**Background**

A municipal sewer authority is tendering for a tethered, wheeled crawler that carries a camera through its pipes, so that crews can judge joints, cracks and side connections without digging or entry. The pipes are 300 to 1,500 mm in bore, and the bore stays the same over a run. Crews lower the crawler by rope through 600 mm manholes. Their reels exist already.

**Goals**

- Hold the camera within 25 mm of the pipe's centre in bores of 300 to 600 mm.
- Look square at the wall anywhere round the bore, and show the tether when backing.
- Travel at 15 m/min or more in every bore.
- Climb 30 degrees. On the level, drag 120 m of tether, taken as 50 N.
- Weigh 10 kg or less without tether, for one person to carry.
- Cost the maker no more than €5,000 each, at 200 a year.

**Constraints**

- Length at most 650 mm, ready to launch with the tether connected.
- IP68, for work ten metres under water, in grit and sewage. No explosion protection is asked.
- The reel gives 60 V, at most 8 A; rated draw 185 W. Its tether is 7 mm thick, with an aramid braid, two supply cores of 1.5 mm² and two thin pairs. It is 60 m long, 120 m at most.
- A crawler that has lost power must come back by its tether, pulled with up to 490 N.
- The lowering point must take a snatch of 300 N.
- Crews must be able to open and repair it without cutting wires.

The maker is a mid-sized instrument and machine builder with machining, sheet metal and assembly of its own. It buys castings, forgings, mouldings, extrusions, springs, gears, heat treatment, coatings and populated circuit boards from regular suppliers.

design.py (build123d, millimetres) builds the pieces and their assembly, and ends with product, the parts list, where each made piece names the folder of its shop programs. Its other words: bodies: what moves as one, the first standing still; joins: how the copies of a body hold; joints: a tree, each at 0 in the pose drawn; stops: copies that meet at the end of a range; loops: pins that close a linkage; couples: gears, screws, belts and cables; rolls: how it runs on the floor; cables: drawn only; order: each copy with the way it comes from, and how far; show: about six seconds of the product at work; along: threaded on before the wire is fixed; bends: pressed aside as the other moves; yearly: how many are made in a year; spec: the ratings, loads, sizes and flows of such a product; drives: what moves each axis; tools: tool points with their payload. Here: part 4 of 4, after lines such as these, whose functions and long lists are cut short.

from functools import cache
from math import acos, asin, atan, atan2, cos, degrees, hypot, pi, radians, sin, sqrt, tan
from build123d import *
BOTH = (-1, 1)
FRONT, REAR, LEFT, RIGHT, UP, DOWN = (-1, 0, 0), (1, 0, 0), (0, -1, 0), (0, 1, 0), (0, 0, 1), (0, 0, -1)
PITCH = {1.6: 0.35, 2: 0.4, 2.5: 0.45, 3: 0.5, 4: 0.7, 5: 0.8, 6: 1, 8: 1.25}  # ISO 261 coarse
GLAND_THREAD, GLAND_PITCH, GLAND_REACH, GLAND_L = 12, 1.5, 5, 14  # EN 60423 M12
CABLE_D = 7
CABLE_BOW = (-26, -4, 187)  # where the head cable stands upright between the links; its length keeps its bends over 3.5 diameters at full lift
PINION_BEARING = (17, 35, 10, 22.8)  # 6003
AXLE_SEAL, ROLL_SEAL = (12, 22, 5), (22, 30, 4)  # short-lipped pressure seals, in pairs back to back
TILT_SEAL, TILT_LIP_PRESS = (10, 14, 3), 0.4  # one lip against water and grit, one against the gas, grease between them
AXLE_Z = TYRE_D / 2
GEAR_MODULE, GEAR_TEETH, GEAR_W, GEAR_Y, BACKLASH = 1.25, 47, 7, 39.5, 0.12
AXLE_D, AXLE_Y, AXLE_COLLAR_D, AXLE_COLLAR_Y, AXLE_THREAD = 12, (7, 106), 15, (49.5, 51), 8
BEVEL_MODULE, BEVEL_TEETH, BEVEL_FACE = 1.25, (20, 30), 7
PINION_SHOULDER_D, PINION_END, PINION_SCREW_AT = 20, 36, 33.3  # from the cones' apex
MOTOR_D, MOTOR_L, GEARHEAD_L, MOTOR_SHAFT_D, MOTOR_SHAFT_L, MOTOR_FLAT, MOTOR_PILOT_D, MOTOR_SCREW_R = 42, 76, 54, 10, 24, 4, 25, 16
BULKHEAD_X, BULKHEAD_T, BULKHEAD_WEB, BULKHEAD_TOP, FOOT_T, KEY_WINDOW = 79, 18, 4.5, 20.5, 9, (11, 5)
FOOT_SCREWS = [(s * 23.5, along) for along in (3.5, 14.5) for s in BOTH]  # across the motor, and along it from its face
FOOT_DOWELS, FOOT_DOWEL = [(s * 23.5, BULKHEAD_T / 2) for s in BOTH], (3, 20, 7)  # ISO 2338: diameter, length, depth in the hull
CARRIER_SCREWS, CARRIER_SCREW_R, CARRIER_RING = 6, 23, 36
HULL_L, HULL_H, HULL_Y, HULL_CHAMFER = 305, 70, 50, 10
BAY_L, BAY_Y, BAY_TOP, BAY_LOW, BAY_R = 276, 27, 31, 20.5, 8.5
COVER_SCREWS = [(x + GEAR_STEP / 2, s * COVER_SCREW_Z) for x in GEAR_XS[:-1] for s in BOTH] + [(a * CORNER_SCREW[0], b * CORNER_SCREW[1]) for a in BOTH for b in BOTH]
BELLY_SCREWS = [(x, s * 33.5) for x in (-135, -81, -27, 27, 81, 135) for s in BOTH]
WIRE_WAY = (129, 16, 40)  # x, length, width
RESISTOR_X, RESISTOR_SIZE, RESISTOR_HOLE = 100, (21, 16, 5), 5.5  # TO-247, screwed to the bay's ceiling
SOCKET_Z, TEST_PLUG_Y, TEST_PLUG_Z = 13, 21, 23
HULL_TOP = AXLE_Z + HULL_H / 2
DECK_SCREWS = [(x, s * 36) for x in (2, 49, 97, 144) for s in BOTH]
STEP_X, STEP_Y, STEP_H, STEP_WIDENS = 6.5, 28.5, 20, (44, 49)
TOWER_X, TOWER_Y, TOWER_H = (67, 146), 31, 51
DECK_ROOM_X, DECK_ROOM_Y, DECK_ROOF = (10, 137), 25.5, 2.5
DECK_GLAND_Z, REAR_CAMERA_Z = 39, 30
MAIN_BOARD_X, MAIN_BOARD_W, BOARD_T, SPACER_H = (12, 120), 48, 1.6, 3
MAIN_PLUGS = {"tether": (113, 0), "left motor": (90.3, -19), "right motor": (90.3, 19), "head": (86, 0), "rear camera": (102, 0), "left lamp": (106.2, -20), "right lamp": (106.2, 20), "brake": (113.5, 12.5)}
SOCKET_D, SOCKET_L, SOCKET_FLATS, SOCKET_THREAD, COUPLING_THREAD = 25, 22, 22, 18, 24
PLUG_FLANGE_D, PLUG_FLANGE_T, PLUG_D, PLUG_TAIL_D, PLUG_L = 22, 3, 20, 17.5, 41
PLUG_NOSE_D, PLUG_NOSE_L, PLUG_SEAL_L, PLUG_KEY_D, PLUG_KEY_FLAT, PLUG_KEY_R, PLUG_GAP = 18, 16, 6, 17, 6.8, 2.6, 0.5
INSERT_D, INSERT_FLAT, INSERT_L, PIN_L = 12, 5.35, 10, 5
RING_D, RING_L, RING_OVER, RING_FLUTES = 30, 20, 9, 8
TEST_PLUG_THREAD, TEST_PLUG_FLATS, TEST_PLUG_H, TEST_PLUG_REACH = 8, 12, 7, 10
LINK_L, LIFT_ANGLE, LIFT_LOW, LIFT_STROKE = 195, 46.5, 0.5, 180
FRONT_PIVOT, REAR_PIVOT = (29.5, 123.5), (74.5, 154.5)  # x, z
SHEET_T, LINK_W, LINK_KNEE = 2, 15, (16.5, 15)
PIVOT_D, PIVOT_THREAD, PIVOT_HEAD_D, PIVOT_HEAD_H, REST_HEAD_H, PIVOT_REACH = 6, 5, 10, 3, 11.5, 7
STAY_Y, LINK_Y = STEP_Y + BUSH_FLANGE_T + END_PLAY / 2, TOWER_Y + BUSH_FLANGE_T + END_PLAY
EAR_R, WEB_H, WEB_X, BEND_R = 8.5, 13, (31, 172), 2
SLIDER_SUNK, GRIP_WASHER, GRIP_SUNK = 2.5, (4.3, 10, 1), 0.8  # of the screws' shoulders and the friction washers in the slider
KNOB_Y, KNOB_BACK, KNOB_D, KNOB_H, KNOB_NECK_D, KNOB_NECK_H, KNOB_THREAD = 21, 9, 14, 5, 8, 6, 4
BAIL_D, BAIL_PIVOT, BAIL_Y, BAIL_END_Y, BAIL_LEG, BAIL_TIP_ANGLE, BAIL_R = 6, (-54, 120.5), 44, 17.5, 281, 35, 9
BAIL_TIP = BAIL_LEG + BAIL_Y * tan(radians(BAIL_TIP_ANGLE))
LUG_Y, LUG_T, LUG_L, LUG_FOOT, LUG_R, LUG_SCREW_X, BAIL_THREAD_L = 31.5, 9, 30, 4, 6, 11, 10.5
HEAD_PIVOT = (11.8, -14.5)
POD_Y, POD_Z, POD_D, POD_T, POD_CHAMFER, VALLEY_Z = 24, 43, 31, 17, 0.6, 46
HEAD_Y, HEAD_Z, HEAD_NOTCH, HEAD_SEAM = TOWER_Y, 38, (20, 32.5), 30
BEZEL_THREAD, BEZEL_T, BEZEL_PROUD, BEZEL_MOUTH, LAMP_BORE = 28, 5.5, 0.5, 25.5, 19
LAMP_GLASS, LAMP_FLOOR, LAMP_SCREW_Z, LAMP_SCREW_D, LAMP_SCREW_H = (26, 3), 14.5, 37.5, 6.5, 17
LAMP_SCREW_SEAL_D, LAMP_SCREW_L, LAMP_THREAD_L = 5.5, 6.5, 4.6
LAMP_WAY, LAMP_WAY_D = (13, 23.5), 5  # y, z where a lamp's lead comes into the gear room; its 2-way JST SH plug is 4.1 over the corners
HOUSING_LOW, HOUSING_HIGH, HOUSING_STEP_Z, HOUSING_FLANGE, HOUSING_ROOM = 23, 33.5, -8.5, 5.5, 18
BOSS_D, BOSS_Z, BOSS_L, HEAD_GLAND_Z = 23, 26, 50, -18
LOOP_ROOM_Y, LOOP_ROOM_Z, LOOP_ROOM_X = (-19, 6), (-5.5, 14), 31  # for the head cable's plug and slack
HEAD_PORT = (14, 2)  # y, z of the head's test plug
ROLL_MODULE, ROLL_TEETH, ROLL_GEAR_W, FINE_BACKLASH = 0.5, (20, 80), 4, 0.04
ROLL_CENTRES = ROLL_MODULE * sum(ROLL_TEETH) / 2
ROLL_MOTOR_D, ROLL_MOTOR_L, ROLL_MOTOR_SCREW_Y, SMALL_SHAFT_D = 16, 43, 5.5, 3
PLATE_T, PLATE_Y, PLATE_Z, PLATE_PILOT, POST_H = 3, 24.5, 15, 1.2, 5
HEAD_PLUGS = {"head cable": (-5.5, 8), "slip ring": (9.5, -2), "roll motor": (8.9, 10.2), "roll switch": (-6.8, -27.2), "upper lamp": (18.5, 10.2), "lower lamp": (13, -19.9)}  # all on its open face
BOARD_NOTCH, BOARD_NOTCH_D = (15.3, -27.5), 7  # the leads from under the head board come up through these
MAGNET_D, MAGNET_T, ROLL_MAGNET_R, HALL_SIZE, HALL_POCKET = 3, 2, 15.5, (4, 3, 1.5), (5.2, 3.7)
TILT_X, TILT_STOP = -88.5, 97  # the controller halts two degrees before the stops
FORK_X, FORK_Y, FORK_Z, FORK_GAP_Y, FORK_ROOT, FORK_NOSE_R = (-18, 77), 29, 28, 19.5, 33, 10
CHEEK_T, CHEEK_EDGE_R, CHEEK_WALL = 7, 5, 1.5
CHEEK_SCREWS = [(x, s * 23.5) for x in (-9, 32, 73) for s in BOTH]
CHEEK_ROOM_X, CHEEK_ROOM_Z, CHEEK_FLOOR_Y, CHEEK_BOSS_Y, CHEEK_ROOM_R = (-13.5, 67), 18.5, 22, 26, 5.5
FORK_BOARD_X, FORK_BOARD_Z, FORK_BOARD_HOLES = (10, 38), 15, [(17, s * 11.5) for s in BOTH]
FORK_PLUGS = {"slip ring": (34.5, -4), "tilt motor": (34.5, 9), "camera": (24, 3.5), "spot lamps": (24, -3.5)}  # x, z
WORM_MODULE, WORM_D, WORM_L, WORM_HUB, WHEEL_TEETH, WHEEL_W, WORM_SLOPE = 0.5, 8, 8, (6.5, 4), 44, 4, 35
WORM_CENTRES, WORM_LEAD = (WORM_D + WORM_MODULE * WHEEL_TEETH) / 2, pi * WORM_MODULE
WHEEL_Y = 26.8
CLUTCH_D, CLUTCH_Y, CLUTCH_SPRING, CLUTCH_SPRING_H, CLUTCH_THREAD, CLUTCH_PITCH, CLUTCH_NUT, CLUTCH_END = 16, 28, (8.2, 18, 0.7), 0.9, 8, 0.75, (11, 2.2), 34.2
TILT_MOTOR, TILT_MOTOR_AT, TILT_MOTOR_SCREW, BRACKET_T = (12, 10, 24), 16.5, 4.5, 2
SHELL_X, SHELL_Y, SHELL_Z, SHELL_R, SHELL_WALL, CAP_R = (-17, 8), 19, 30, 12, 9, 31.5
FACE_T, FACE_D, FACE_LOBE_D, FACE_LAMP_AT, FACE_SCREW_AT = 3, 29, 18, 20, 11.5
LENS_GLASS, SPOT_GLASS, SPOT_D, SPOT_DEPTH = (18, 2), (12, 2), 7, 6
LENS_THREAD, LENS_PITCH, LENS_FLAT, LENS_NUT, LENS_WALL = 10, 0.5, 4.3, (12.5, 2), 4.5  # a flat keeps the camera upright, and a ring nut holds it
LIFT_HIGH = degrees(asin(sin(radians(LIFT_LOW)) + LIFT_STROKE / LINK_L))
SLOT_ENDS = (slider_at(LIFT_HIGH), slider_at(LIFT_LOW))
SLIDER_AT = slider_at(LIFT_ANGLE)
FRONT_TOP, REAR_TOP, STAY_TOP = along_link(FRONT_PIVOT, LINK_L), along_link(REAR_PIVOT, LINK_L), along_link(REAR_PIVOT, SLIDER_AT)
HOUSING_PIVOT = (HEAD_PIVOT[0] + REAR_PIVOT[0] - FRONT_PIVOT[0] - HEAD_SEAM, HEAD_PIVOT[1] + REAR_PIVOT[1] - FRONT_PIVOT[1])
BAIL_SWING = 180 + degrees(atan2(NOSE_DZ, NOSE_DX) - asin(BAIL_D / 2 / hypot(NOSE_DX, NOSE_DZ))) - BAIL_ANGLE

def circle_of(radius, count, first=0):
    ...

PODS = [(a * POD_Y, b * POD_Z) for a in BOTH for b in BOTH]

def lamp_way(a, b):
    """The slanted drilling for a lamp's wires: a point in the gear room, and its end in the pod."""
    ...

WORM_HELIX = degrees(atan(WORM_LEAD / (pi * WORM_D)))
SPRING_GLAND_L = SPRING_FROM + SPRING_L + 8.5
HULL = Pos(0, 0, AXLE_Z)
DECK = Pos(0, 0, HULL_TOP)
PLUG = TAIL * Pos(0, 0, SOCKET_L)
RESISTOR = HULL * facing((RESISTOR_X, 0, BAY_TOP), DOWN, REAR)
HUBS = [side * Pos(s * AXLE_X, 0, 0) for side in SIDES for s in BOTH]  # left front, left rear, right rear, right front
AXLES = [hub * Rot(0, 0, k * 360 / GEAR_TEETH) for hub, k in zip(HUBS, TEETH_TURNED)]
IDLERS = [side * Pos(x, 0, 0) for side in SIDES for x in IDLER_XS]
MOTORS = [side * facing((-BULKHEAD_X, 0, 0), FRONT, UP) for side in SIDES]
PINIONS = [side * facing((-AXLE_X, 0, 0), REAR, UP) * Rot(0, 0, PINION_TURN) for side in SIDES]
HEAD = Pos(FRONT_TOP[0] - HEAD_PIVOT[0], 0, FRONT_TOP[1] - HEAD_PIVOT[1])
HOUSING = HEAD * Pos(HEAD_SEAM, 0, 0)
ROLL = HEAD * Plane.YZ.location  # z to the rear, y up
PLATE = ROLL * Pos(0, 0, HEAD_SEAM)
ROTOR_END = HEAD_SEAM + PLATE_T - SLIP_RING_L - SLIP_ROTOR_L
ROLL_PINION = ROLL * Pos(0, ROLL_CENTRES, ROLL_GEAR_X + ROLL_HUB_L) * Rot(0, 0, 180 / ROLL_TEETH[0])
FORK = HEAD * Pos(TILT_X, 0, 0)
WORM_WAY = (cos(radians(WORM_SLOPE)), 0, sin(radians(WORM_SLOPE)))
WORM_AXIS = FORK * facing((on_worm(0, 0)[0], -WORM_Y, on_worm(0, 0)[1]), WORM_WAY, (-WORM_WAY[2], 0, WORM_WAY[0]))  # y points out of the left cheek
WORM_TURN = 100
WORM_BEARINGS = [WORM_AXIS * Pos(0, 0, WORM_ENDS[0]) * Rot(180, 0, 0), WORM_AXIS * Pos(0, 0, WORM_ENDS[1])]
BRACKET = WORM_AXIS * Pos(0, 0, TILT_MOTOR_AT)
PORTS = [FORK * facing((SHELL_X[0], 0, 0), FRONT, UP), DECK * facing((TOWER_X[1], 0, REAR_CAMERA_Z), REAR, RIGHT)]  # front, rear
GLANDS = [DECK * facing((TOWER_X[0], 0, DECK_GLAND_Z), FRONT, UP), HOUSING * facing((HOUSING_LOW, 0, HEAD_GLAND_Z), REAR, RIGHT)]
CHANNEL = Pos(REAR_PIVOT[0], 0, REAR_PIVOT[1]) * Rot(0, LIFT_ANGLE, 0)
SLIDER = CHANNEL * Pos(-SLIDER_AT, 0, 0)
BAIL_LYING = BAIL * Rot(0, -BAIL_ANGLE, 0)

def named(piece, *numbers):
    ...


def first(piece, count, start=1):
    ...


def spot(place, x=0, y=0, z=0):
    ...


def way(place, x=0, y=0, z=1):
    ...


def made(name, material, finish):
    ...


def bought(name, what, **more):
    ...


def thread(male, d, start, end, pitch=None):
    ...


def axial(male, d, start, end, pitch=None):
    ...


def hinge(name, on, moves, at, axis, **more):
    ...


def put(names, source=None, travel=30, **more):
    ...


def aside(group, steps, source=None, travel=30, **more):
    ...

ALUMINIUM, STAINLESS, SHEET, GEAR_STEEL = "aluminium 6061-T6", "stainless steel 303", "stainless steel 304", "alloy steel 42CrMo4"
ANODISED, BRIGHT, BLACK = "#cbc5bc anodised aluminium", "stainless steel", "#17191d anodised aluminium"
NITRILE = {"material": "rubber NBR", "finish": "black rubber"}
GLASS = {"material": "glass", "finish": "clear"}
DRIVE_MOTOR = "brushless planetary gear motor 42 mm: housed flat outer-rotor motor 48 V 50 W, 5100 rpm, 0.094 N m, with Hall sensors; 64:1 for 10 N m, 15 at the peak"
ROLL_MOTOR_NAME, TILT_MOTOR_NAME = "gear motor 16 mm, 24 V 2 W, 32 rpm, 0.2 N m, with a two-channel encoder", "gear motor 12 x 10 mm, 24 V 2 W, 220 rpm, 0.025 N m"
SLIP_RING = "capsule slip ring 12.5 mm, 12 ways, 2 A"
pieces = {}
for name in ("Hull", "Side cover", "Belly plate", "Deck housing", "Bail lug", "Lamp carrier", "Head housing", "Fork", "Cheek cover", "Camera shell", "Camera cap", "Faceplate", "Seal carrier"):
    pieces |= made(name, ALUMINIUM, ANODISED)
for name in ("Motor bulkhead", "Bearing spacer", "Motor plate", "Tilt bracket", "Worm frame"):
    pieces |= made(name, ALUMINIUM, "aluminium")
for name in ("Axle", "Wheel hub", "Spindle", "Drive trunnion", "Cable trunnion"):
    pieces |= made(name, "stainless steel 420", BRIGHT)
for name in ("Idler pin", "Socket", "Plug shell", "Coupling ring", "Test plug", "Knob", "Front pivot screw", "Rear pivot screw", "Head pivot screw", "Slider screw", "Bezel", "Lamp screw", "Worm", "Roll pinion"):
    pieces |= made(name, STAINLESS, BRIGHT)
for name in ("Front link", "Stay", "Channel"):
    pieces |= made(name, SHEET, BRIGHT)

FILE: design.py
for piece in (
    made("Rim", ALUMINIUM, "#e2e0da anodised aluminium"), made("Tyre", "rubber NR", "black rubber"), made("Collar", ALUMINIUM, BLACK), made("Slider", ALUMINIUM, BLACK),
    made("Axle gear", GEAR_STEEL, "steel"), made("Idler gear", GEAR_STEEL, "steel"), made("Roll gear", "brass C360", "brass"), made("Worm wheel", "phosphor bronze", "bronze"),
    made("Bail", "stainless spring steel 301", BRIGHT), *[made(f"{name} board", "FR4", "green plastic") for name in ("Main", "Head", "Fork")],
    bought("Drive motor", DRIVE_MOTOR, finish="steel", grams=520, threads=[thread(False, 3, (u, v, 0), (u, v, -6)) for u, v in circle_of(MOTOR_SCREW_R, 4, 45)]),
    bought("Drive motor shaft", DRIVE_MOTOR, finish="steel", grams=19),
    bought("Bevel pinion", "stock bevel gear, module 1.25, 20 teeth, hardened, with finished bore and hub", material="steel C45", finish="blackened steel",
           threads=[thread(False, 4, (PINION_BEARING[0] / 2, 0, PINION_SCREW_AT), (MOTOR_SHAFT_D / 2, 0, PINION_SCREW_AT))]),
    bought("Bevel wheel", "stock bevel gear, module 1.25, 30 teeth, hardened, with finished bore", material="steel C45", finish="blackened steel"),
    bought("Roll motor", ROLL_MOTOR_NAME, finish="steel", grams=32, threads=[thread(False, 2, (s * ROLL_MOTOR_SCREW_Y, 0, 0), (s * ROLL_MOTOR_SCREW_Y, 0, -4)) for s in BOTH]),
    bought("Roll motor shaft", ROLL_MOTOR_NAME, finish="steel", grams=0.8),
    bought("Tilt motor", TILT_MOTOR_NAME, finish="brass", grams=10, threads=[thread(False, 1.6, (s * TILT_MOTOR_SCREW, 0, 0), (s * TILT_MOTOR_SCREW, 0, -3)) for s in BOTH]),
    bought("Tilt motor shaft", TILT_MOTOR_NAME, finish="steel", grams=1),
    bought("Slip ring", SLIP_RING, finish="black plastic", grams=8), bought("Slip ring rotor", SLIP_RING, finish="black plastic", grams=2),
    bought("Camera module", "camera module 2 MP with a flatted M10 barrel, 12 V 1 W", finish="black plastic", grams=14, threads=[axial(True, LENS_THREAD, 0, LENS_WALL + LENS_NUT[1], LENS_PITCH)]),
    bought("Camera nut", "slotted ring nut M10 x 0.5", material="brass C360", finish="blackened steel", threads=[axial(False, LENS_THREAD, 0, LENS_NUT[1], LENS_PITCH)]),
    bought("Main lamp", "LED module 9 V 7 W with reflector, on an aluminium slug", material=ALUMINIUM, finish="chrome", grams=3, threads=[thread(False, 3, (0, LAMP_SCREW_Z - POD_Z, 0), (0, LAMP_SCREW_Z - POD_Z, LAMP_THREAD_L))]),
    bought("Spot lamp", "LED 3.2 V 3 W on a 7 mm aluminium board", finish="white plastic", grams=0.5),
    bought("Hall switch", "Hall switch 3.3 V, flat package", finish="black plastic", grams=0.1), bought("Magnet", "MAGNET 3x2"),
    bought("Tilt magnet", "ring magnet 13 x 8 x 2.5, magnetised across its diameter", finish="nickel", grams=1.6),
    bought("Brake resistor", "power resistor 50 ohm 100 W, TO-247, insulated", finish="black plastic", grams=6),
    bought("Clutch spring", "disc spring DIN 2093 18 x 8.2 x 0.7, 1.25 high when free", material="spring steel", finish="blackened steel", flexible=True),
    bought("Clutch nut", "thin nut M8 x 0.75, 11 across flats, with a locking patch", material=SHEET, finish=BRIGHT, threads=[axial(False, CLUTCH_THREAD, 0, CLUTCH_NUT[1], CLUTCH_PITCH)]),
    bought("Filling valve", "filling valve M8 with tyre valve core and sealing cap, stainless", material=SHEET, finish=BRIGHT, threads=[axial(True, TEST_PLUG_THREAD, -2, -TEST_PLUG_REACH)]),
    bought("Lamp glass", "toughened glass window 26 x 3", **GLASS), bought("Lens glass", "sapphire window 18 x 2", **GLASS), bought("Spot glass", "toughened glass window 12 x 2", **GLASS),
    bought("Gland", "cable gland M12 x 1.5 with its O-ring, stainless, IP68", material=SHEET, finish=BRIGHT, threads=[axial(True, GLAND_THREAD, 0, -GLAND_REACH, GLAND_PITCH)]),
    bought("Spring gland", "cable gland M12 x 1.5 with its O-ring and a coiled bend relief, stainless, IP68", material=SHEET, finish=BRIGHT, grams=48, threads=[axial(True, GLAND_THREAD, 0, -GLAND_REACH, GLAND_PITCH)]),
    *[bought(f"{kind} insert", f"connector insert with a flat, 2 {kind.lower()}s of 13 A and 4 of 5 A", finish="black plastic", grams=3) for kind in ("Pin", "Socket")],
    bought("Desiccant", "silica gel sachet 5 g", finish="white plastic", grams=5), bought("Head desiccant", "silica gel sachet 1 g", finish="white plastic", grams=1),
    bought("Board spacer", "spacer 3.2 x 6 x 3", material="PA6", finish="white plastic"), bought("Bevel spacer", "spacer ring 12 x 16 x 3", material="steel C45", finish="steel"),
    bought("Buffer", "FOOT 20x4.5"), bought("Friction washer", "rubber washer 4.3 x 10 x 1", **NITRILE), bought("Rotor bush", "split rubber sleeve 5.7 x 9.2 x 4, slit 2.5 wide", **NITRILE),
    bought("Heat pad", "self-adhesive thermal gap pad 16 x 14 x 3.5, 3 W/m K", material="silicone", finish="grey rubber"),
    bought("Wire sleeve", "silicone grommet sleeve 1.8 x 2.4 x 4", material="silicone", finish="black rubber"),
    bought("Bush", "flanged polymer plain bush 6 x 7 x 2.4", material="acetal (POM)", finish="grey plastic"),
    *[bought(f"{name} seal", "pressure shaft seal for 5 bar, short lip, {} x {} x {}".format(*size), **NITRILE) for name, size in (("Axle", AXLE_SEAL), ("Roll", ROLL_SEAL))],
    bought("Tilt seal", "twin-lip shaft seal for 3 bar, greased, {} x {} x {}".format(*TILT_SEAL), **NITRILE),
    *[bought(name, f"parallel key DIN 6885 {size}", material="steel C45", finish="steel") for name, size in (("Key", "B 4 x 4 x 10"), ("Bevel key", "A 4 x 4 x 16"), ("Motor key", "A 3 x 3 x 20"))],
    *[bought(name, f"circlip DIN 471 {size}", material="spring steel", finish="blackened steel", flexible=True) for name, size in (("Circlip", "20 x 1.2"), ("Bevel circlip", "12 x 1"))],
    bought("Snap ring", "snap ring for a 20 mm shaft, stainless", material="stainless spring steel 301", finish=BRIGHT, flexible=True),
    bought("Side O-ring", "O-ring 230 x 1.5", **NITRILE), bought("Belly O-ring", "O-ring 207 x 1.5", **NITRILE), bought("Deck O-ring", "O-ring 116 x 1.5", **NITRILE),
    bought("Housing O-ring", "O-ring 65 x 1.5", **NITRILE), bought("Cheek O-ring", "O-ring 76 x 1", **NITRILE), bought("Shell O-ring", "O-ring 45 x 1", **NITRILE),
):
    pieces |= piece
for ring in ("inner", "outer"):
    pieces |= bought(f"Tilt bearing {ring} ring", "ball bearing 6700 10 x 15 x 3", material="stainless steel 420", finish="steel")
    pieces |= bought(f"Worm bearing {ring} ring", "flanged ball bearing F693 3 x 8 x 3", material="bearing steel 100Cr6", finish="steel")
    for name, size in (("Axle", 6001), ("Idler", 698), ("Pinion", 6003), ("Roll", 6804)):
        pieces |= bought(f"{name} bearing {ring} ring", f"BEARING {size}")
for standard, names in {
    "ISO4762 M3x10": ("Cover screw", "Drive motor screw", "Carrier screw", "Lug screw"), "ISO4762 M3x8": ("Main board screw", "Resistor screw"), "ISO4762 M3x12": ("Housing screw",), "ISO4762 M3x16": ("Bulkhead screw",),
    "ISO4762 M2.5x8": ("Plate screw", "Cheek screw", "Cap screw"), "ISO4762 M2.5x10": ("Collar screw",), "ISO4762 M2x5": ("Slip ring screw", "Fork board screw"), "ISO4762 M2x6": ("Head board screw", "Bracket screw"),
    "ISO4762 M2x8": ("Frame screw",), "ISO4762 M1.6x4": ("Tilt motor screw",), "ISO10642 M3x8": ("Belly screw", "Spindle screw"), "ISO10642 M3x10": ("Deck screw",), "ISO10642 M2x6": ("Roll motor screw",),
    "ISO10642 M2x8": ("Faceplate screw",), "ISO4026 M4x5": ("Pinion set screw",), "ISO4026 M2x3": ("Small set screw",), "ISO4026 M3x4": ("Trunnion set screw",),
    "ISO7089 M8": ("Wheel washer",), "ISO7040 M8": ("Wheel nut",), "ISO7040 M6": ("Bail nut",), "ISO7089 M5": ("Strain washer",), "DIN6799 6": ("Idler clip",),
    "ISO2338 3x20": ("Bulkhead dowel",), "ISO2338 2x6": ("Frame dowel",),
}.items():
    for name in names:
        pieces |= bought(name, standard, material=SHEET, finish=BRIGHT)
for name, size in (("Carrier", "36x1.5"), ("Collar", "36x1.5"), ("Socket", "21x1.5"), ("Plug", "15.5x1.5"), ("Test plug", "8x1.5"), ("Lamp screw", "3x1"), ("Lamp", "22x1.5"), ("Spindle", "18x1.5"), ("Nose", "7x1"), ("Lens", "15x1.5"), ("Spot", "10x1")):
    pieces |= bought(f"{name} O-ring", f"ORING {size}", **NITRILE)

# Threads between made pieces
for name, threads in {
    "Hull": [thread(False, SOCKET_THREAD, (HULL_L / 2, 0, SOCKET_Z), (BAY_L / 2, 0, SOCKET_Z), 1.5), *[thread(False, TEST_PLUG_THREAD, (HULL_L / 2, s * TEST_PLUG_Y, TEST_PLUG_Z), (HULL_L / 2 - TEST_PLUG_REACH - 2, s * TEST_PLUG_Y, TEST_PLUG_Z)) for s in BOTH]],
    "Socket": [axial(True, SOCKET_THREAD, -2.5, -12, 1.5), axial(True, COUPLING_THREAD, SOCKET_L - RING_OVER + 0.5, SOCKET_L, 1.5)],
    "Coupling ring": [axial(False, COUPLING_THREAD, -RING_OVER, 0, 1.5)], "Test plug": [axial(True, TEST_PLUG_THREAD, -2, -TEST_PLUG_REACH)],
    "Deck housing": [thread(False, PIVOT_THREAD, (x, s * y, z - HULL_TOP), (x, s * (y - PIVOT_REACH - 1.2), z - HULL_TOP)) for (x, z), y in ((FRONT_PIVOT, STEP_Y), (REAR_PIVOT, TOWER_Y)) for s in BOTH],
    "Lamp carrier": [*[thread(False, PIVOT_THREAD, (HEAD_PIVOT[0], s * HEAD_Y, HEAD_PIVOT[1]), (HEAD_PIVOT[0], s * (HEAD_Y - PIVOT_REACH - 1.2), HEAD_PIVOT[1])) for s in BOTH], *[thread(False, BEZEL_THREAD, (0, y, z), (BEZEL_T + 0.7, y, z), 1) for y, z in PODS]],
    "Head housing": [*[thread(False, PIVOT_THREAD, (HOUSING_PIVOT[0], s * HEAD_Y, HOUSING_PIVOT[1]), (HOUSING_PIVOT[0], s * (HEAD_Y - PIVOT_REACH - 1.2), HOUSING_PIVOT[1])) for s in BOTH],
                     thread(False, TEST_PLUG_THREAD, (HOUSING_HIGH, *HEAD_PORT), (HOUSING_HIGH - TEST_PLUG_REACH - 2, *HEAD_PORT))],
    "Slider": [*[thread(False, PIVOT_THREAD, (0, s * (STEP_Y - SLIDER_SUNK), 0), (0, s * (STEP_Y - SLIDER_SUNK - PIVOT_REACH - 1.2), 0)) for s in BOTH], *[thread(False, KNOB_THREAD, (KNOB_BACK, s * KNOB_Y, WEB_H - SHEET_T), (KNOB_BACK, s * KNOB_Y, WEB_H - SHEET_T - 10)) for s in BOTH]],
    **{name: [axial(True, PIVOT_THREAD, -1.5, -PIVOT_REACH)] for name in ("Front pivot screw", "Rear pivot screw", "Head pivot screw", "Slider screw")},
    "Bail": [thread(True, BAIL_D, (0, s * BAIL_END_Y, 0), (0, s * (BAIL_END_Y + BAIL_THREAD_L), 0)) for s in BOTH],
    "Drive trunnion": [axial(True, CLUTCH_THREAD, WHEEL_Y + WHEEL_W + 0.5, CLUTCH_END, CLUTCH_PITCH)], "Lamp screw": [axial(True, 3, -1.5, -LAMP_SCREW_L)], "Knob": [axial(True, KNOB_THREAD, -1.5, -10)], "Bezel": [axial(True, BEZEL_THREAD, 0, BEZEL_T, 1)],
}.items():
    pieces[name]["threads"] = threads

WHEELS = ("left front wheel", "left rear wheel", "right rear wheel", "right front wheel")
HANDS, OUTWARD = ("left", "right"), (LEFT, RIGHT)
bodies, joints, couples, joins = {"frame": ["Hull-1"]}, [], [], []

# ---- Drives: motor, bevel pair, driven axle, three idlers, other axle
for k, wheel in enumerate(WHEELS, 1):
    bodies[wheel] = [f"{piece}-{k}" for piece in ("Axle", "Key", "Axle gear", "Wheel hub", "Rim", "Tyre", "Wheel washer", "Wheel nut")] + named("Axle bearing inner ring", k, k + 4)
    joints.append(hinge(wheel, "frame", wheel, spot(HUBS[k - 1], z=AXLE_COLLAR_Y[0]), LEFT))
    joins += [[f"Tyre-{k}", f"Rim-{k}", "glue"], [f"Wheel hub-{k}", f"Rim-{k}", "glue"], *[[f"Axle seal-{j}", f"Seal carrier-{k}", "press"] for j in (k, k + 4)]]
for k, hand in enumerate(HANDS, 1):
    driven, trailing, idlers = 2 * k - 1, 2 * k, range(3 * k - 2, 3 * k + 1)
    bodies[WHEELS[driven - 1]] += [f"Bevel {piece}-{k}" for piece in ("wheel", "key", "spacer", "circlip")]
    bodies[f"{hand} motor"] = [f"Drive motor shaft-{k}", f"Motor key-{k}", f"Bevel pinion-{k}", f"Pinion set screw-{k}", f"Pinion bearing inner ring-{k}"]
    joints.append(hinge(f"{hand} motor", "frame", f"{hand} motor", spot(MOTORS[k - 1]), REAR))
    couples.append({"follows": f"{hand} motor", "drive": WHEELS[driven - 1], "ratio": -BEVEL_TEETH[1] / BEVEL_TEETH[0], "between": [f"Bevel pinion-{k}", f"Bevel wheel-{k}"]})
    joins += [[dowel, "Hull-1", "press"] for dowel in first("Bulkhead dowel", 2, 2 * k - 1)]
    train = [(WHEELS[driven - 1], f"Axle gear-{driven}"), *[(f"idler {j}", f"Idler gear-{j}") for j in idlers], (WHEELS[trailing - 1], f"Axle gear-{trailing}")]
    couples += [{"follows": b[0], "drive": a[0], "ratio": -1, "between": [b[1], a[1]]} for a, b in zip(train, train[1:])]
    for j in idlers:
        bodies[f"idler {j}"] = [f"Idler gear-{j}", f"Idler bearing outer ring-{j}"]
        joints.append(hinge(f"idler {j}", "frame", f"idler {j}", spot(IDLERS[j - 1], z=GEAR_Y + GEAR_W / 2), LEFT))
        joins += [[f"Idler pin-{j}", "Hull-1", "press"], [f"Idler bearing outer ring-{j}", f"Idler gear-{j}", "press"]]

# ---- Lift, bail and head
on_plane = lambda point, y=0: [point[0], y, point[1]]
FREED = {"left knob": 180, "right knob": 180}
bodies |= {
    "channel": ["Channel-1", *first("Bush", 4, 7)], "slider": ["Slider-1", *first("Slider screw", 2), *first("Friction washer", 2)], "bail": ["Bail-1", *first("Bail nut", 2)],
    "head": ["Lamp carrier-1", "Head housing-1", "Housing O-ring-1", "Collar-1", "Collar O-ring-1", "Bearing spacer-1", "Motor plate-1", "Roll motor-1", "Slip ring-1", "Hall switch-1", "Head board-1", "Gland-2", "Test plug-2", "Test plug O-ring-3",
             *[copy for piece in ("Main lamp", "Lamp screw", "Lamp screw O-ring", "Lamp O-ring", "Lamp glass", "Bezel", "Housing screw", "Plate screw", "Head pivot screw") for copy in first(piece, 4)],
             *first("Collar screw", 3), *first("Slip ring screw", 3), *first("Head board screw", 3), *first("Roll motor screw", 2), *first("Roll bearing outer ring", 2), *first("Roll seal", 2)],
    "roll pinion": ["Roll motor shaft-1", "Roll pinion-1", "Small set screw-1"],
    "fork": ["Fork-1", "Spindle-1", "Spindle O-ring-1", "Roll gear-1", "Circlip-1", "Magnet-1", "Slip ring rotor-1", "Rotor bush-1", "Tilt bracket-1", "Tilt motor-1", "Worm frame-1", "Fork board-1", "Head desiccant-1",
             *first("Spindle screw", 4), *first("Cheek screw", 12),
             *[copy for piece in ("Roll bearing inner ring", "Cheek cover", "Cheek O-ring", "Tilt seal", "Tilt bearing outer ring", "Worm bearing outer ring", "Bracket screw", "Tilt motor screw", "Frame screw", "Frame dowel", "Fork board screw") for copy in first(piece, 2)]],
    "worm": ["Tilt motor shaft-1", "Worm-1", "Small set screw-2", *first("Worm bearing inner ring", 2)],
    "camera": ["Camera shell-1", "Camera cap-1", "Shell O-ring-1", "Worm wheel-1", "Clutch spring-1", "Clutch nut-1", "Tilt magnet-1", "Camera module-1", "Camera nut-1", "Lens O-ring-1", "Lens glass-1", "Faceplate-1", "Drive trunnion-1", "Cable trunnion-1",
               *[copy for piece in ("Nose O-ring", "Cap screw", "Trunnion set screw", "Tilt bearing inner ring", "Wire sleeve", "Spot lamp", "Spot O-ring", "Spot glass", "Faceplate screw") for copy in first(piece, 2)]],
}
joints += [
    hinge("lift", "frame", "channel", on_plane(REAR_PIVOT), RIGHT, range=[LIFT_LOW - LIFT_ANGLE, LIFT_HIGH - LIFT_ANGLE], after=FREED, holds_by=["Knob-1", "Channel-1"]),
    hinge("head level", "channel", "head", on_plane(REAR_TOP), RIGHT),
    {"name": "slider", "type": "slide", "on": "channel", "moves": "slider", "at": on_plane(STAY_TOP), "axis": way(CHANNEL, -1, 0, 0), "range": [end - SLIDER_AT for end in SLOT_ENDS]},
    hinge("bail", "frame", "bail", on_plane(BAIL_PIVOT), LEFT, range=[0, BAIL_SWING], holds_by="hand"),
    hinge("head roll", "head", "fork", spot(HEAD), FRONT),
    hinge("roll pinion", "head", "roll pinion", spot(ROLL_PINION), FRONT),
    hinge("tilt", "fork", "camera", spot(FORK), RIGHT, range=[-TILT_STOP, TILT_STOP]),
    hinge("worm", "fork", "worm", spot(WORM_AXIS), WORM_WAY),
]
loops = []
for k, (hand, s) in enumerate(zip(HANDS, BOTH), 1):
    bodies |= {f"{hand} link": [f"Front link-{k}", *named("Bush", k + 2, k + 4)], f"{hand} stay": [f"Stay-{k}", *named("Bush", k, k + 10)], f"{hand} knob": [f"Knob-{k}"]}
    joints += [
        hinge(f"{hand} link", "frame", f"{hand} link", on_plane(FRONT_PIVOT, s * LINK_Y), RIGHT),
        hinge(f"{hand} stay", "frame", f"{hand} stay", on_plane(FRONT_PIVOT, s * STAY_Y), RIGHT),
        {"name": f"{hand} knob", "type": "screw", "on": "slider", "moves": f"{hand} knob", "at": spot(SLIDER, KNOB_BACK, s * KNOB_Y, WEB_H), "axis": way(SLIDER), "pitch": PITCH[KNOB_THREAD], "range": [0, 12 * 360], "comes_out": True},
    ]
    loops += [{"between": [f"{hand} link", "head"], "at": on_plane(FRONT_TOP, s * LINK_Y), "axis": list(RIGHT)}, {"between": [f"{hand} stay", "slider"], "at": on_plane(STAY_TOP, s * STAY_Y), "axis": list(RIGHT)}]
    joins += [*[[bush, f"Stay-{k}", "press"] for bush in named("Bush", k, k + 10)], *[[bush, f"Front link-{k}", "press"] for bush in named("Bush", k + 2, k + 4)], *[[bush, "Channel-1", "press"] for bush in named("Bush", k + 6, k + 8)]]
couples += [
    {"follows": "roll pinion", "drive": "head roll", "ratio": -ROLL_TEETH[1] / ROLL_TEETH[0], "between": ["Roll pinion-1", "Roll gear-1"]},
    {"follows": "worm", "drive": "tilt", "ratio": WHEEL_TEETH, "between": ["Worm-1", "Worm wheel-1"]},
]
joins += [
    *[[piece, "Hull-1", "glue"] for piece in ("Desiccant-1", "Heat pad-1", *first("Buffer", 2))], ["Head desiccant-1", "Fork-1", "glue"],  # these stick by adhesive film and peel off
    *[["Rotor bush-1", host, "press"] for host in ("Slip ring rotor-1", "Spindle-1")],  # it yields to run-out, and pulls out for service
    ["Pin insert-1", "Socket-1", "glue"], ["Socket insert-1", "Plug shell-1", "glue"], ["Strain washer-1", "Spring gland-1", "glue"],  # potted in epoxy with their wires
    *[[seal, "Collar-1", "press"] for seal in first("Roll seal", 2)], *[[piece, "Fork-1", "press"] for piece in (*first("Frame dowel", 2), *first("Tilt seal", 2))],
    ["Magnet-1", "Roll gear-1", "glue"], ["Tilt magnet-1", "Cable trunnion-1", "glue"], ["Hall switch-1", "Motor plate-1", "glue"],
    *[[f"{piece}-{k}", "Camera shell-1" if k < 3 else "Deck housing-1", "glue"] for piece in ("Spot lamp", "Wire sleeve") for k in range(1, 5)],
]


# ---- Order of assembly
def bearing(kind, k, source=None, **more):
    return put([f"{kind} bearing outer ring-{k}", f"{kind} bearing inner ring-{k}"], source, 60, **more)


def port_steps(k, out, behind):
    pair = (2 * k - 1, 2 * k)
    return [put(f"Camera module-{k}", **behind), put(f"Camera nut-{k}", out), put(named("Wire sleeve", *pair), out), put(named("Spot lamp", *pair), out), put([f"Lens O-ring-{k}", *named("Spot O-ring", *pair)], out),
            put([f"Lens glass-{k}", *named("Spot glass", *pair)], out), put(f"Faceplate-{k}", out), put(named("Faceplate screw", *pair), out)]


def close_cheek(k):
    out = OUTWARD[k - 1]
    return [put(f"Cheek O-ring-{k}", out), put(f"Cheek cover-{k}", out), put(first("Cheek screw", len(CHEEK_SCREWS), 1 + (k - 1) * len(CHEEK_SCREWS)), out)]


def each_side(piece, start=1, count=1, travel=30):
    return [put(first(piece, count, start + k * count), out, travel) for k, out in enumerate(OUTWARD)]


order = [put("Hull-1"), put(["Desiccant-1", "Brake resistor-1"], DOWN, 80), put("Resistor screw-1", DOWN, 80), put(first("Buffer", 2), UP), *each_side("Idler pin", count=3)]
for k in (1, 3, 2, 4):  # the driven axles first, while there is room to slide their bevel wheels on
    out, axle, drive = OUTWARD[k > 2], AXLES[k - 1], k // 2 + 1
    order += [bearing("Axle", k, out), *aside(f"axle {k}", [put(f"Axle-{k}"), put(f"Key-{k}", way(axle, 1, 0, 0)), put(f"Axle gear-{k}", way(axle, z=-1), 50)], out, 60)]
    if k % 2:
        order += [put(f"Bevel {piece}-{drive}", path=[way(axle, *off), [0, 0, -80]]) for piece, off in (("spacer", (0, 0, -25)), ("key", (5, 0, 0)), ("wheel", (0, 0, -22)), ("circlip", (0, 0, -4)))]
for k, motor in enumerate(MOTORS, 1):
    steps = [put([f"Drive motor-{k}", f"Drive motor shaft-{k}"]), put(f"Motor key-{k}", way(PINIONS[k - 1], -1, 0, 0)), put(f"Motor bulkhead-{k}", way(motor), 50), put(first("Drive motor screw", 4, 4 * k - 3), way(motor)),
             bearing("Pinion", k, way(motor)), put(f"Bevel pinion-{k}", way(motor)), put(f"Pinion set screw-{k}", way(PINIONS[k - 1], 1, 0, 0))]
    order += aside(f"motor {k}", steps, path=[way(motor, z=-5), [0, 0, -80]])
order += [put(first("Bulkhead dowel", 2 * len(FOOT_DOWELS)), DOWN, 40), put(first("Bulkhead screw", 2 * len(FOOT_SCREWS)), DOWN, 40)]
for k in range(1, 7):
    out = OUTWARD[k > 3]
    order += [*aside(f"idler {k}", [put(f"Idler gear-{k}"), bearing("Idler", k, out)], out), put(f"Idler clip-{k}", path=[way(IDLERS[k - 1], -10, 0, 0), way(IDLERS[k - 1], z=20)])]
order += [*each_side("Side O-ring", travel=70), *each_side("Side cover", travel=70), *each_side("Cover screw", count=len(COVER_SCREWS)), *each_side("Carrier O-ring", count=2, travel=60)]
for k in range(1, 5):
    out, inward = OUTWARD[k > 2], OUTWARD[k < 3]
    order += aside(f"carrier {k}", [put(f"Seal carrier-{k}"), put(f"Axle seal-{k}", inward), put(f"Axle seal-{k + 4}", inward), bearing("Axle", k + 4, inward)], out, 70)
order += [
    *each_side("Carrier screw", count=2 * CARRIER_SCREWS), put(["Socket O-ring-1", *first("Test plug O-ring", 2)], REAR),
    *aside("socket", [put("Socket-1"), put("Pin insert-1", REAR)], REAR), put(["Filling valve-1", "Test plug-1"], REAR),
    put([*first("Board spacer", 4), "Heat pad-1"], UP), put("Main board-1", UP), put(first("Main board screw", 4), UP),
    # The head cable comes as a tested harness with both glands on it; its plugs go sideways, 8 over the corners, through the glands' tapped holes.
    # The deck housing's leads are plugged in while it is held 60 above the hull, and their slack folds into its tower.
    *aside("deck", [put("Deck housing-1"), *port_steps(2, REAR, {"path": [[-10, 0, 0], [0, 0, -60]]}), put("Gland-1", FRONT, 80), put("Deck O-ring-1", DOWN)], UP, 60), put(first("Deck screw", len(DECK_SCREWS)), UP, 60),
    put("Belly O-ring-1", DOWN), put("Belly plate-1", DOWN), put(first("Belly screw", len(BELLY_SCREWS)), DOWN),
]
# A spot lamp's wires go bare end first out through its sleeve, and are soldered to it before it is glued in; so no plug passes a sleeve.
# The finished leads of camera and spot lamps are led out through the shell's right seat before the cap goes on, and on through the right cheek's seal.
# They lie in that cheek's groove, 1.3 clear for wires of 0.7, and are drawn in as the camera slides home; the cable trunnion and its magnet then slip over the plugs.
camera_steps = [put("Camera shell-1"), *port_steps(1, FRONT, {"source": REAR}), put("Shell O-ring-1", REAR), put("Camera cap-1", REAR), put(first("Cap screw", 2), REAR)]
fork_steps = [put("Fork-1"), put(first("Frame dowel", 2), LEFT), *each_side("Tilt seal"), put("Head desiccant-1", RIGHT, 60), *aside("camera", camera_steps, FRONT, 60)]
for k, (stub, out) in enumerate(zip(("Drive trunnion-1", "Cable trunnion-1"), OUTWARD), 1):
    fork_steps += aside(f"trunnion {k}", [put(stub), bearing("Tilt", k, OUTWARD[k < 2]), put(f"Nose O-ring-{k}", in_place="opened")], out)  # the ring is stretched on
worm_way = [-v for v in WORM_WAY]
tilt_steps = [
    put("Worm frame-1"), *[bearing("Worm", k, path=[way(place, z=-3.5), way(WORM_AXIS, 15, 0, 0)]) for k, place in enumerate(WORM_BEARINGS, 1)], put("Worm-1", way(WORM_AXIS, 1, 0, 0)),
    *aside("tilt motor", [put(["Tilt motor-1", "Tilt motor shaft-1"]), put("Tilt bracket-1", worm_way, 40), put(first("Tilt motor screw", 2), worm_way)], WORM_WAY),
    put("Small set screw-2", way(WORM_AXIS * Rot(0, 0, WORM_TURN), 1, 0, 0)),
]
fork_steps += [
    put(first("Trunnion set screw", 2), DOWN, 40), *aside("tilt drive", tilt_steps, LEFT), put([*first("Frame screw", 2), *first("Bracket screw", 2)], LEFT),
    put("Worm wheel-1", LEFT, 10, lead=round(WORM_LEAD * WHEEL_TEETH / tan(radians(WORM_HELIX)), 1), at=spot(FORK)), put("Clutch spring-1", LEFT), put("Clutch nut-1", LEFT), *close_cheek(1),
    put(["Tilt magnet-1", "Fork board-1"], RIGHT), put(first("Fork board screw", 2), RIGHT), put("Spindle O-ring-1", REAR), put("Spindle-1", REAR), put(first("Spindle screw", 4), REAR, 50),
]
plate_steps = [
    put("Motor plate-1"), put("Hall switch-1", REAR), put(["Roll motor-1", "Roll motor shaft-1"], REAR), put(first("Roll motor screw", 2), FRONT), put("Roll pinion-1", FRONT), put("Small set screw-1", way(ROLL_PINION, 1, 0, 0)),
    put(["Slip ring-1", "Slip ring rotor-1"], REAR), put(first("Slip ring screw", 3), REAR), put("Rotor bush-1", FRONT),
]
head_steps = [
    put("Lamp carrier-1"), put(first("Main lamp", 4), FRONT), put(first("Lamp screw O-ring", 4), REAR), put(first("Lamp screw", 4), REAR), put(first("Lamp O-ring", 4), FRONT), put(first("Lamp glass", 4), FRONT), put(first("Bezel", 4), FRONT),
    bearing("Roll", 2, FRONT), put("Bearing spacer-1", FRONT), bearing("Roll", 1, FRONT), put("Collar O-ring-1", FRONT), *aside("collar", [put("Collar-1"), put("Roll seal-1", FRONT), put("Roll seal-2", FRONT)], FRONT), put(first("Collar screw", 3), FRONT),
    *aside("fork", fork_steps, FRONT, 60), *aside("roll gear", [put("Roll gear-1"), put("Magnet-1", REAR)], REAR), put("Circlip-1", REAR),
    # The slip ring's plug is fed through the spindle to the fork board, and then the right cheek is closed
    *aside("motor plate", plate_steps, REAR), put(first("Plate screw", 4), REAR), *close_cheek(2), put("Head board-1", REAR, 60), put(first("Head board screw", 3), REAR),
    put("Housing O-ring-1", REAR, 60), *aside("housing", [put("Head housing-1"), put(["Gland-2", "Test plug O-ring-3"], REAR), put("Test plug-2", REAR)], REAR, 60), put(first("Housing screw", 4), REAR, 50),
]
order += aside("bail", [put("Bail-1"), *[put(f"{piece}-{k}", path=[[0, -20 * s, 0], [-30, 0, 0]]) for piece in ("Bail lug", "Bail nut") for k, s in enumerate(BOTH, 1)]], UP, 60) + [put(first("Lug screw", 4), UP, 60)]
order += aside("channel", [put("Channel-1"), put(named("Bush", 7, 9), RIGHT, 10), put(named("Bush", 8, 10), LEFT, 10)], UP, 60) + each_side("Rear pivot screw")
order += [*aside("slider", [put("Slider-1"), put(first("Friction washer", 2), way(CHANNEL))], way(CHANNEL, z=-1)), put(first("Knob", 2), way(CHANNEL))]
for k, out in enumerate(OUTWARD, 1):
    order += aside(f"stay {k}", [put(f"Stay-{k}"), put(named("Bush", k, k + 10), OUTWARD[k < 2], 10)], path=[[-150, 0, 50]])
order += [*each_side("Slider screw"), *aside("head", head_steps, FRONT, 100), *each_side("Head pivot screw", 3)]
for k, out in enumerate(OUTWARD, 1):
    order += aside(f"link {k}", [put(f"Front link-{k}"), put(named("Bush", k + 2, k + 4), OUTWARD[k < 2], 10)], path=[[6.5 * v for v in out], [30, 0, 50], [30 * v for v in out]])
order += [*each_side("Front pivot screw"), *each_side("Head pivot screw")]
for k in range(1, 5):
    out = OUTWARD[k > 2]
    order += aside(f"wheel {k}", [put(f"Rim-{k}"), put(f"Wheel hub-{k}", OUTWARD[k < 3]), put(f"Tyre-{k}", out, 50)], out, 60)
order += [*each_side("Wheel washer", count=2), *each_side("Wheel nut", count=2)]
order += aside("plug", [put("Plug shell-1"), put("Socket insert-1", FRONT), put("Plug O-ring-1", in_place="opened"),  # the ring is stretched on
                        put("Coupling ring-1", REAR, 70), put("Snap ring-1", REAR, 40), put("Strain washer-1", REAR), put("Spring gland-1", REAR)], REAR)


def run(body, place, *points):
    return [(body, Vector(spot(place, *point))) for point in points]


def station(body, point, heading):
    return [body, [round(v, 2) for v in point], [round(v, 3) for v in Vector(heading).normalized()]]


def lead(d, *runs, finish="black rubber"):
    """A lead along the corners of its runs, bent to a little over three diameters at each."""
    owners, corners = zip(*[corner for part in runs for corner in part])
    headings = [(b - a).normalized() for a, b in zip(corners, corners[1:])]
    through = [station(owners[0], corners[0], headings[0])]
    for body, corner, before, after in zip(owners[1:], corners[1:], headings, headings[1:]):
        reach = 3.3 * d * tan(radians(before.get_angle(after)) / 2)
        through += [station(body, corner - before * reach, before), station(body, corner + after * reach, after)]
    return {"d": d, "finish": finish, "through": [*through, station(owners[-1], corners[-1], headings[-1])]}


def into_main(plug, z, mouth=4.2, along=0):
    """The corner above one of the main board's sockets, and the socket's mouth."""
    x, y = MAIN_PLUGS[plug]
    return run("frame", DECK, (x + along, y, z), (x + along, y, SPACER_H + BOARD_T + mouth))


def into_fork_board(plug, z=0, before=0):
    """The point so far before the mouth of one of the fork board's sockets, and the mouth; those of the camera and its lamps look forward, the others back."""
    (x, middle), ahead = FORK_PLUGS[plug], -1 if plug in ("camera", "spot lamps") else 1
    return run("fork", FORK, *[(x + ahead * (3 + off), CHEEK_BOSS_Y + BOARD_T + 1.5, middle + z) for off in (before, 0)])


def through_trunnion(plug, lane):
    """A wire from the fork board round a loop of 40 mm of slack, which takes up the tilt, to the cable trunnion's mouth."""
    side, y = 1 if FORK_PLUGS[plug][1] > 0 else -1, FORK_Y + CHEEK_T - CHEEK_WALL - 1.2
    front, rear, out = CHEEK_ROOM_X[0] + 2.5 - lane, FORK_BOARD_X[0] + 2 + lane, side * (CHEEK_ROOM_Z - 2.5 + lane)
    near, middle = side * (1.1 - lane), FORK_PLUGS[plug][1] + side * lane
    return into_fork_board(plug, side * lane, 2.5)[::-1] + run("fork", FORK, (rear + 4, y, middle), (rear, y, middle), (rear, y, out), (front, y, out), (front, y, near), (0, y, near)) + run("camera", FORK, (0, 8.2, near))


def deck_core(k):
    """One of the head cable's ten cores, from the deck's gland through its folds of slack to the top of its plug."""
    (x, middle), row = MAIN_PLUGS["head"], 0.5 * (-1) ** k
    start, y, wall = 0.55 * (k - 4.5), middle + 1.25 * (k - 4.5), TOWER_X[0] + GLAND_REACH
    levels, ends = [DECK_GLAND_Z + FOLD * n for n in (1, 0, -1, -2, -3)], (wall + 26, wall + 7, wall + 26, wall + 2)
    folds = [(end, y, z) for end, upper, lower in zip(ends, levels, levels[1:]) for z in (upper, lower)]
    return lead(1, run("frame", DECK, (wall, start, DECK_GLAND_Z + row), (wall + 4 - row, start, DECK_GLAND_Z + row), (wall + 4, y, levels[0]), *folds, (x, y, levels[-1]), (x, y, SPACER_H + BOARD_T + 7.3)))


def rear_lamp_wire(hand, side, v):
    """From a rear lamp along the tower's side, and back to its socket."""
    y, z = side * FACE_LAMP_AT + v, REAR_CAMERA_Z
    slack = [(DECK_ROOM_X[1] - 5, y, z), (DECK_ROOM_X[1] - 5, y, z + FOLD), (TOWER_X[0] + 12, y, z + FOLD), (TOWER_X[0] + 12, y, z), (MAIN_PLUGS[f"{hand} lamp"][0] + v, y, z)]
    return lead(0.7, run("frame", DECK, (TOWER_X[1] - SPOT_DEPTH, y, z), *slack), into_main(f"{hand} lamp", z, along=v)[1:])


def head_core(k):
    """One of the head cable's ten cores, from the gland through its loop of slack to the top of its plug."""
    (middle, z), row = HEAD_PLUGS["head cable"], 0.5 * (-1) ** k
    start, y, low, high = 0.55 * (k - 4.5), middle + 1.25 * (k - 4.5), HOUSING_ROOM - 4.2, LOOP_ROOM_X - 1.5
    return lead(1, run("head", HOUSING, (HOUSING_ROOM, start, HEAD_GLAND_Z + row), (low + row, start, HEAD_GLAND_Z + row), (low, y, -2), (high, y, -2), (high, y, z), (BOARD_TOP + 7.3, y, z)))


def out_of_pod(a, b):
    """A main lamp's lead, down its drilling into the gear room."""
    return run("head", HEAD, lamp_way(a, b)[1], (POD_T + 2, a * LAMP_WAY[0], b * LAMP_WAY[1]))


def into_spot(side, y):
    """The corner behind one of the front spot lamps, and the lamp's back."""
    return run("camera", FORK, (-4, y, side * FACE_LAMP_AT), (SHELL_X[0] + SPOT_DEPTH, y, side * FACE_LAMP_AT))


ORANGE = "#f26a10 plastic"
BOARD_TOP, FOLD, TETHER_CORES = PLATE_T + POST_H + BOARD_T, 7, 4.4
MOUTH = BOARD_TOP + 1.5  # of the head board's side-entry sockets
gland_at = lambda k, z: spot(GLANDS[k], z=z)

# Rails: the reel's isolated 60 V 8 A supply feeds the tether through its stop button, which cuts all drives; after 2 s at its limit it latches off, which guards tether and plug.
#   The tether is 60 m long, 120 at most, with two cores of 1.5 mm2 (2.8 ohm of loop at 120 m) on the plug's two 13 A contacts, and two thin pairs.
#   At 120 m the rated 185 W take 3.7 A and leave 49.5 V; both motors at their limit with all lamps on take 6.4 A and leave 42 V. The converter runs from 29 V up.
#   Three fast 3 A fuses, which open at 6 A, split it on the main board: left bridge (2.5 A), right bridge (2.5 A), converter and chopper (1.5 A).
#   24 V 2.5 A (lamps, roll, tilt and the next rail: 2.3 A) and 12 V 0.3 A (cameras) come from step-down converters on the main board, 3.3 V (logic, sensors) from a regulator on the main board and one on the head board.
#   The head's 24 V, 2.1 A at most, go out on three cores of the head cable and return on three, each with a plug contact of 1 A.
# Drive motors, 48 V, 1.3 A rated: a three-phase bridge each on the main board, which a shunt cuts back at 2.5 A, through plugs of 3 A; their Hall sensors share the 8-core lead.
#   The controller reads the rail and both shunts: it holds the motors' mean voltage to 48 V, and falls back to 1.3 A after 3 s above it.
#   There is no holding brake, so that the tether can haul the crawler back. Without power a relay per motor on the main board shorts its three phases through two break contacts, sized for the windings' short-circuit current.
#   The relays' coils are fed from the tether's side of a blocking diode, so that what the motors feed back can't hold them open. What they feed back in slowing under power, a chopper burns in the brake resistor from 63 V on.
# Roll motor, 24 V, limited to 0.22 A: bridge on the head board; its encoder shares the 6-core lead and is zeroed by the home switch.
# Tilt motor, 24 V, limited to 0.11 A: bridge on the head board, through the slip ring and the fork board, whose magnetic sensor reads the tilt angle.
#   The head board's controller reads both motors' currents and stops a stalled one; it talks to the main board over a serial pair of the head cable.
# Main lamps: two strings of two at 0.77 A from the head board, dimmed from 50 C on by its thermistor. Spot lamps: 0.9 A, the front pair in series from the head board through the slip ring, the rear pair from the main board.
# Cameras: the front one through the cable trunnion, the slip ring and the head cable, the rear one by its own lead; a switch puts either on a line driver and the tether's balanced video pair, beside the RS-485 pair.
# Pressure: hull, head base, fork and camera hold 0.3 bar of dry gas from the filling valve, joined by a vent tube in the head cable, the rotor bush's slit and the cable trunnion; a sensor on the main board reports a leak.
cables = [
    # Tether, whose aramid braid is knotted behind the strain washer, and its cores from the socket to the main board
    {"d": CABLE_D, "finish": ORANGE, "through": [station("frame", spot(PLUG, z=z), REAR) for z in (PLUG_L - GLAND_REACH, PLUG_L + SPRING_GLAND_L)] + [station("frame", spot(PLUG, -22, 0, PLUG_L + SPRING_GLAND_L + 100), (1, 0, -0.4))]},
    lead(TETHER_CORES, run("frame", PLUG, (0, 0, PLUG_GAP - PLUG_NOSE_L + INSERT_L), (0, 0, PLUG_L - GLAND_REACH))),
    lead(3.6, run("frame", PLUG, (0, 0, -PLUG_NOSE_L - INSERT_L)), run("frame", DECK, (WIRE_WAY[0] + 3, 0, AXLE_Z + SOCKET_Z - HULL_TOP), (WIRE_WAY[0] + 3, 0, 8), (MAIN_BOARD_X[1], 0, 8))),  # 2 x 0.5 mm2 each way
    # Drive motors, along the bay's ceiling, and the brake resistor
    *[lead(3.6, run("frame", HULL, (s * (BULKHEAD_X - MOTOR_L + 6), s * 11, 18), (s * (BULKHEAD_X - MOTOR_L + 6) + 8, s * 14, 24), (WIRE_WAY[0], s * 14, 24)), run("frame", DECK, (WIRE_WAY[0], s * 14, 25)), into_main(f"{hand} motor", 25, 7))
      for hand, s in zip(HANDS, BOTH)],

    lead(2, run("frame", RESISTOR, (RESISTOR_SIZE[0] - RESISTOR_HOLE, 0, 2.5), (WIRE_WAY[0] - 1.5 - RESISTOR_X, -10, 2.5)), run("frame", DECK, (WIRE_WAY[0] - 1.5, 10, 18)), into_main("brake", 18, 6)),
    # Rear camera and lamps, each with slack to lift the deck housing by 70
    lead(2, run("frame", PORTS[1], (0, 0, -SHELL_WALL - 25)), run("frame", DECK, (105, 0, REAR_CAMERA_Z), (105, 14, REAR_CAMERA_Z), (105, 14, 46), (102, -13.5, 46), (102, -13.5, 19)), into_main("rear camera", 19)),
    *[rear_lamp_wire(hand, s, v) for hand, s in zip(HANDS, BOTH) for v in (-0.45, 0.45)],
    # Head cable, and its cores at both ends
    {"d": CABLE_D, "finish": ORANGE, "through": [station("frame", gland_at(0, -GLAND_REACH), FRONT), station("frame", gland_at(0, GLAND_L), FRONT), station("left link", CABLE_BOW, UP),
                                                 station("head", gland_at(1, GLAND_L), FRONT), station("head", gland_at(1, -GLAND_REACH), FRONT)]},
    *map(deck_core, range(10)),
    *map(head_core, range(10)),
    # Main lamps, roll motor, roll switch and slip ring
    *[lead(0.8, out_of_pod(s, 1), run("head", PLATE, (s * LAMP_WAY[0], LAMP_WAY[1], MOUTH), *[(s * HEAD_PLUGS["upper lamp"][0], z, MOUTH) for z in (LAMP_WAY[1] - 1, HEAD_PLUGS["upper lamp"][1] + 3)])) for s in BOTH],
    *[lead(0.8, out_of_pod(s, -1), run("head", PLATE, *[(s * HEAD_PLUGS["lower lamp"][0], z, MOUTH) for z in (BOARD_NOTCH[1] + 1, HEAD_PLUGS["lower lamp"][1] - 3)])) for s in BOTH],
    lead(1.8, run("head", PLATE, *[(y, ROLL_CENTRES, PLATE_T + ROLL_MOTOR_L - x) for y, x in ((7.8, 1), (8.9, 6))], (8.9, ROLL_CENTRES, BOARD_TOP + 2), (HEAD_PLUGS["roll motor"][0], HEAD_PLUGS["roll motor"][1] + 3, BOARD_TOP + 2))),
    lead(0.8, run("head", PLATE, (0, -ROLL_MAGNET_R, PLATE_T - HALL_POCKET[1] + HALL_SIZE[2]), (0, -ROLL_MAGNET_R, PLATE_T + 1), *[(0.5 - BOARD_NOTCH[0], BOARD_NOTCH[1] - 0.5, z) for z in (PLATE_T + 1, MOUTH)],
                  (HEAD_PLUGS["roll switch"][0] - 3, HEAD_PLUGS["roll switch"][1], MOUTH))),
    lead(1.9, run("head", PLATE, (0, 0, PLATE_T + 2), (0, 0, BOARD_TOP + 2), (HEAD_PLUGS["slip ring"][0] - 2.5, 0, BOARD_TOP + 2))),
    # On the fork board: the slip ring's rotor, the tilt motor, and the camera with its lamps
    lead(1.9, run("fork", ROLL, (0, 0, ROTOR_END)), run("fork", FORK, (60, 0, 0)), into_fork_board("slip ring", before=12)),
    *[lead(0.7, run("fork", BRACKET, (5 * z, 0, TILT_MOTOR[2]), (2 * z, 0, TILT_MOTOR[2] + 5)), into_fork_board("tilt motor", z, 8)) for z in (-0.5, 0.5)],
    *[lead(0.7, through_trunnion("camera", lane), run("camera", FORK, (SHELL_X[1] - 1, 8.2, 1.1 - lane))) for lane in (-0.75, 0, 0.75)],
    *[lead(0.7, through_trunnion("spot lamps", 0.4 * s), run("camera", FORK, (-3.5, 8, 5 * s)), into_spot(s, 0.45)) for s in BOTH],
    lead(0.7, into_spot(-1, -0.45)[::-1], run("camera", FORK, (-4, -9, 0)), into_spot(1, -0.45)),
]

product = {
    "name": "Pipe inspection crawler",
    "yearly": 200,
    "pieces": pieces,
    "bodies": bodies,
    "joins": joins,
    "joints": joints,
    "loops": loops,
    "couples": couples,
    "stops": [
        {"joint": "lift", "at": LIFT_LOW - LIFT_ANGLE, "between": ["Slider screw-1", "Channel-1"]},
        {"joint": "lift", "at": LIFT_HIGH - LIFT_ANGLE, "between": ["Slider screw-1", "Channel-1"]},
        {"joint": "bail", "at": 0, "between": ["Bail-1", "Rear pivot screw-1"]},
        {"joint": "bail", "at": BAIL_SWING, "between": ["Bail-1", "Hull-1"]},
        *[{"joint": "tilt", "at": s * TILT_STOP, "between": ["Cable trunnion-1", "Fork-1"]} for s in BOTH],
    ],
    "bends": [[buffer, "Head housing-1"] for buffer in first("Buffer", 2)],
    "drives": [
        *[{"joint": WHEELS[2 * k - 2], "by": [f"Drive motor-{k}", f"Drive motor shaft-{k}"], "rated": 6.8, "peak": 13, "speed": 318} for k in (1, 2)],
        {"joint": "head roll", "by": ["Roll motor-1", "Roll motor shaft-1"], "rated": 0.7, "peak": 1.5, "speed": 48},
        {"joint": "tilt", "by": ["Tilt motor-1", "Tilt motor shaft-1"], "rated": 0.35, "peak": 0.8, "speed": 30},
    ],
    "tools": [{"on": "Faceplate-1", "at": spot(PORTS[0], z=FACE_T), "payload_kg": 0}],
    "rolls": {"along": list(FRONT), "wheels": [[wheel, f"Tyre-{k}"] for k, wheel in enumerate(WHEELS, 1)]},
    "cables": cables,
    "order": order,
    "show": [
        {"move": FREED, "seconds": 0.4},
        {"move": {"lift": LIFT_LOW - LIFT_ANGLE}, "seconds": 1},
        {"light": True, "move": {"roll": 300}, "seconds": 1.2},
        {"move": {"lift": LIFT_HIGH - LIFT_ANGLE}, "seconds": 1},
        {"move": {"left knob": 0, "right knob": 0}, "seconds": 0.4},
        {"move": {"tilt": 90}, "seconds": 0.8},
        {"move": {"head roll": 360}, "seconds": 1.8},
        {"move": {"tilt": 0}, "seconds": 0.6},
    ],
    "spec": {
        "grams": 10900, "size": [None, 212, None], "volts": 60, "watts": 185, "ip": 68,
        "loads": [{"on": "Spring gland-1", "newtons": 490, "way": list(REAR)}, {"on": "Bail-1", "newtons": 300, "way": way(BAIL_LYING, 1, 0, 0), "at": spot(BAIL_LYING, BAIL_TIP - 2)}, {"in": "Hull-1", "bar": 1}],
    },
}
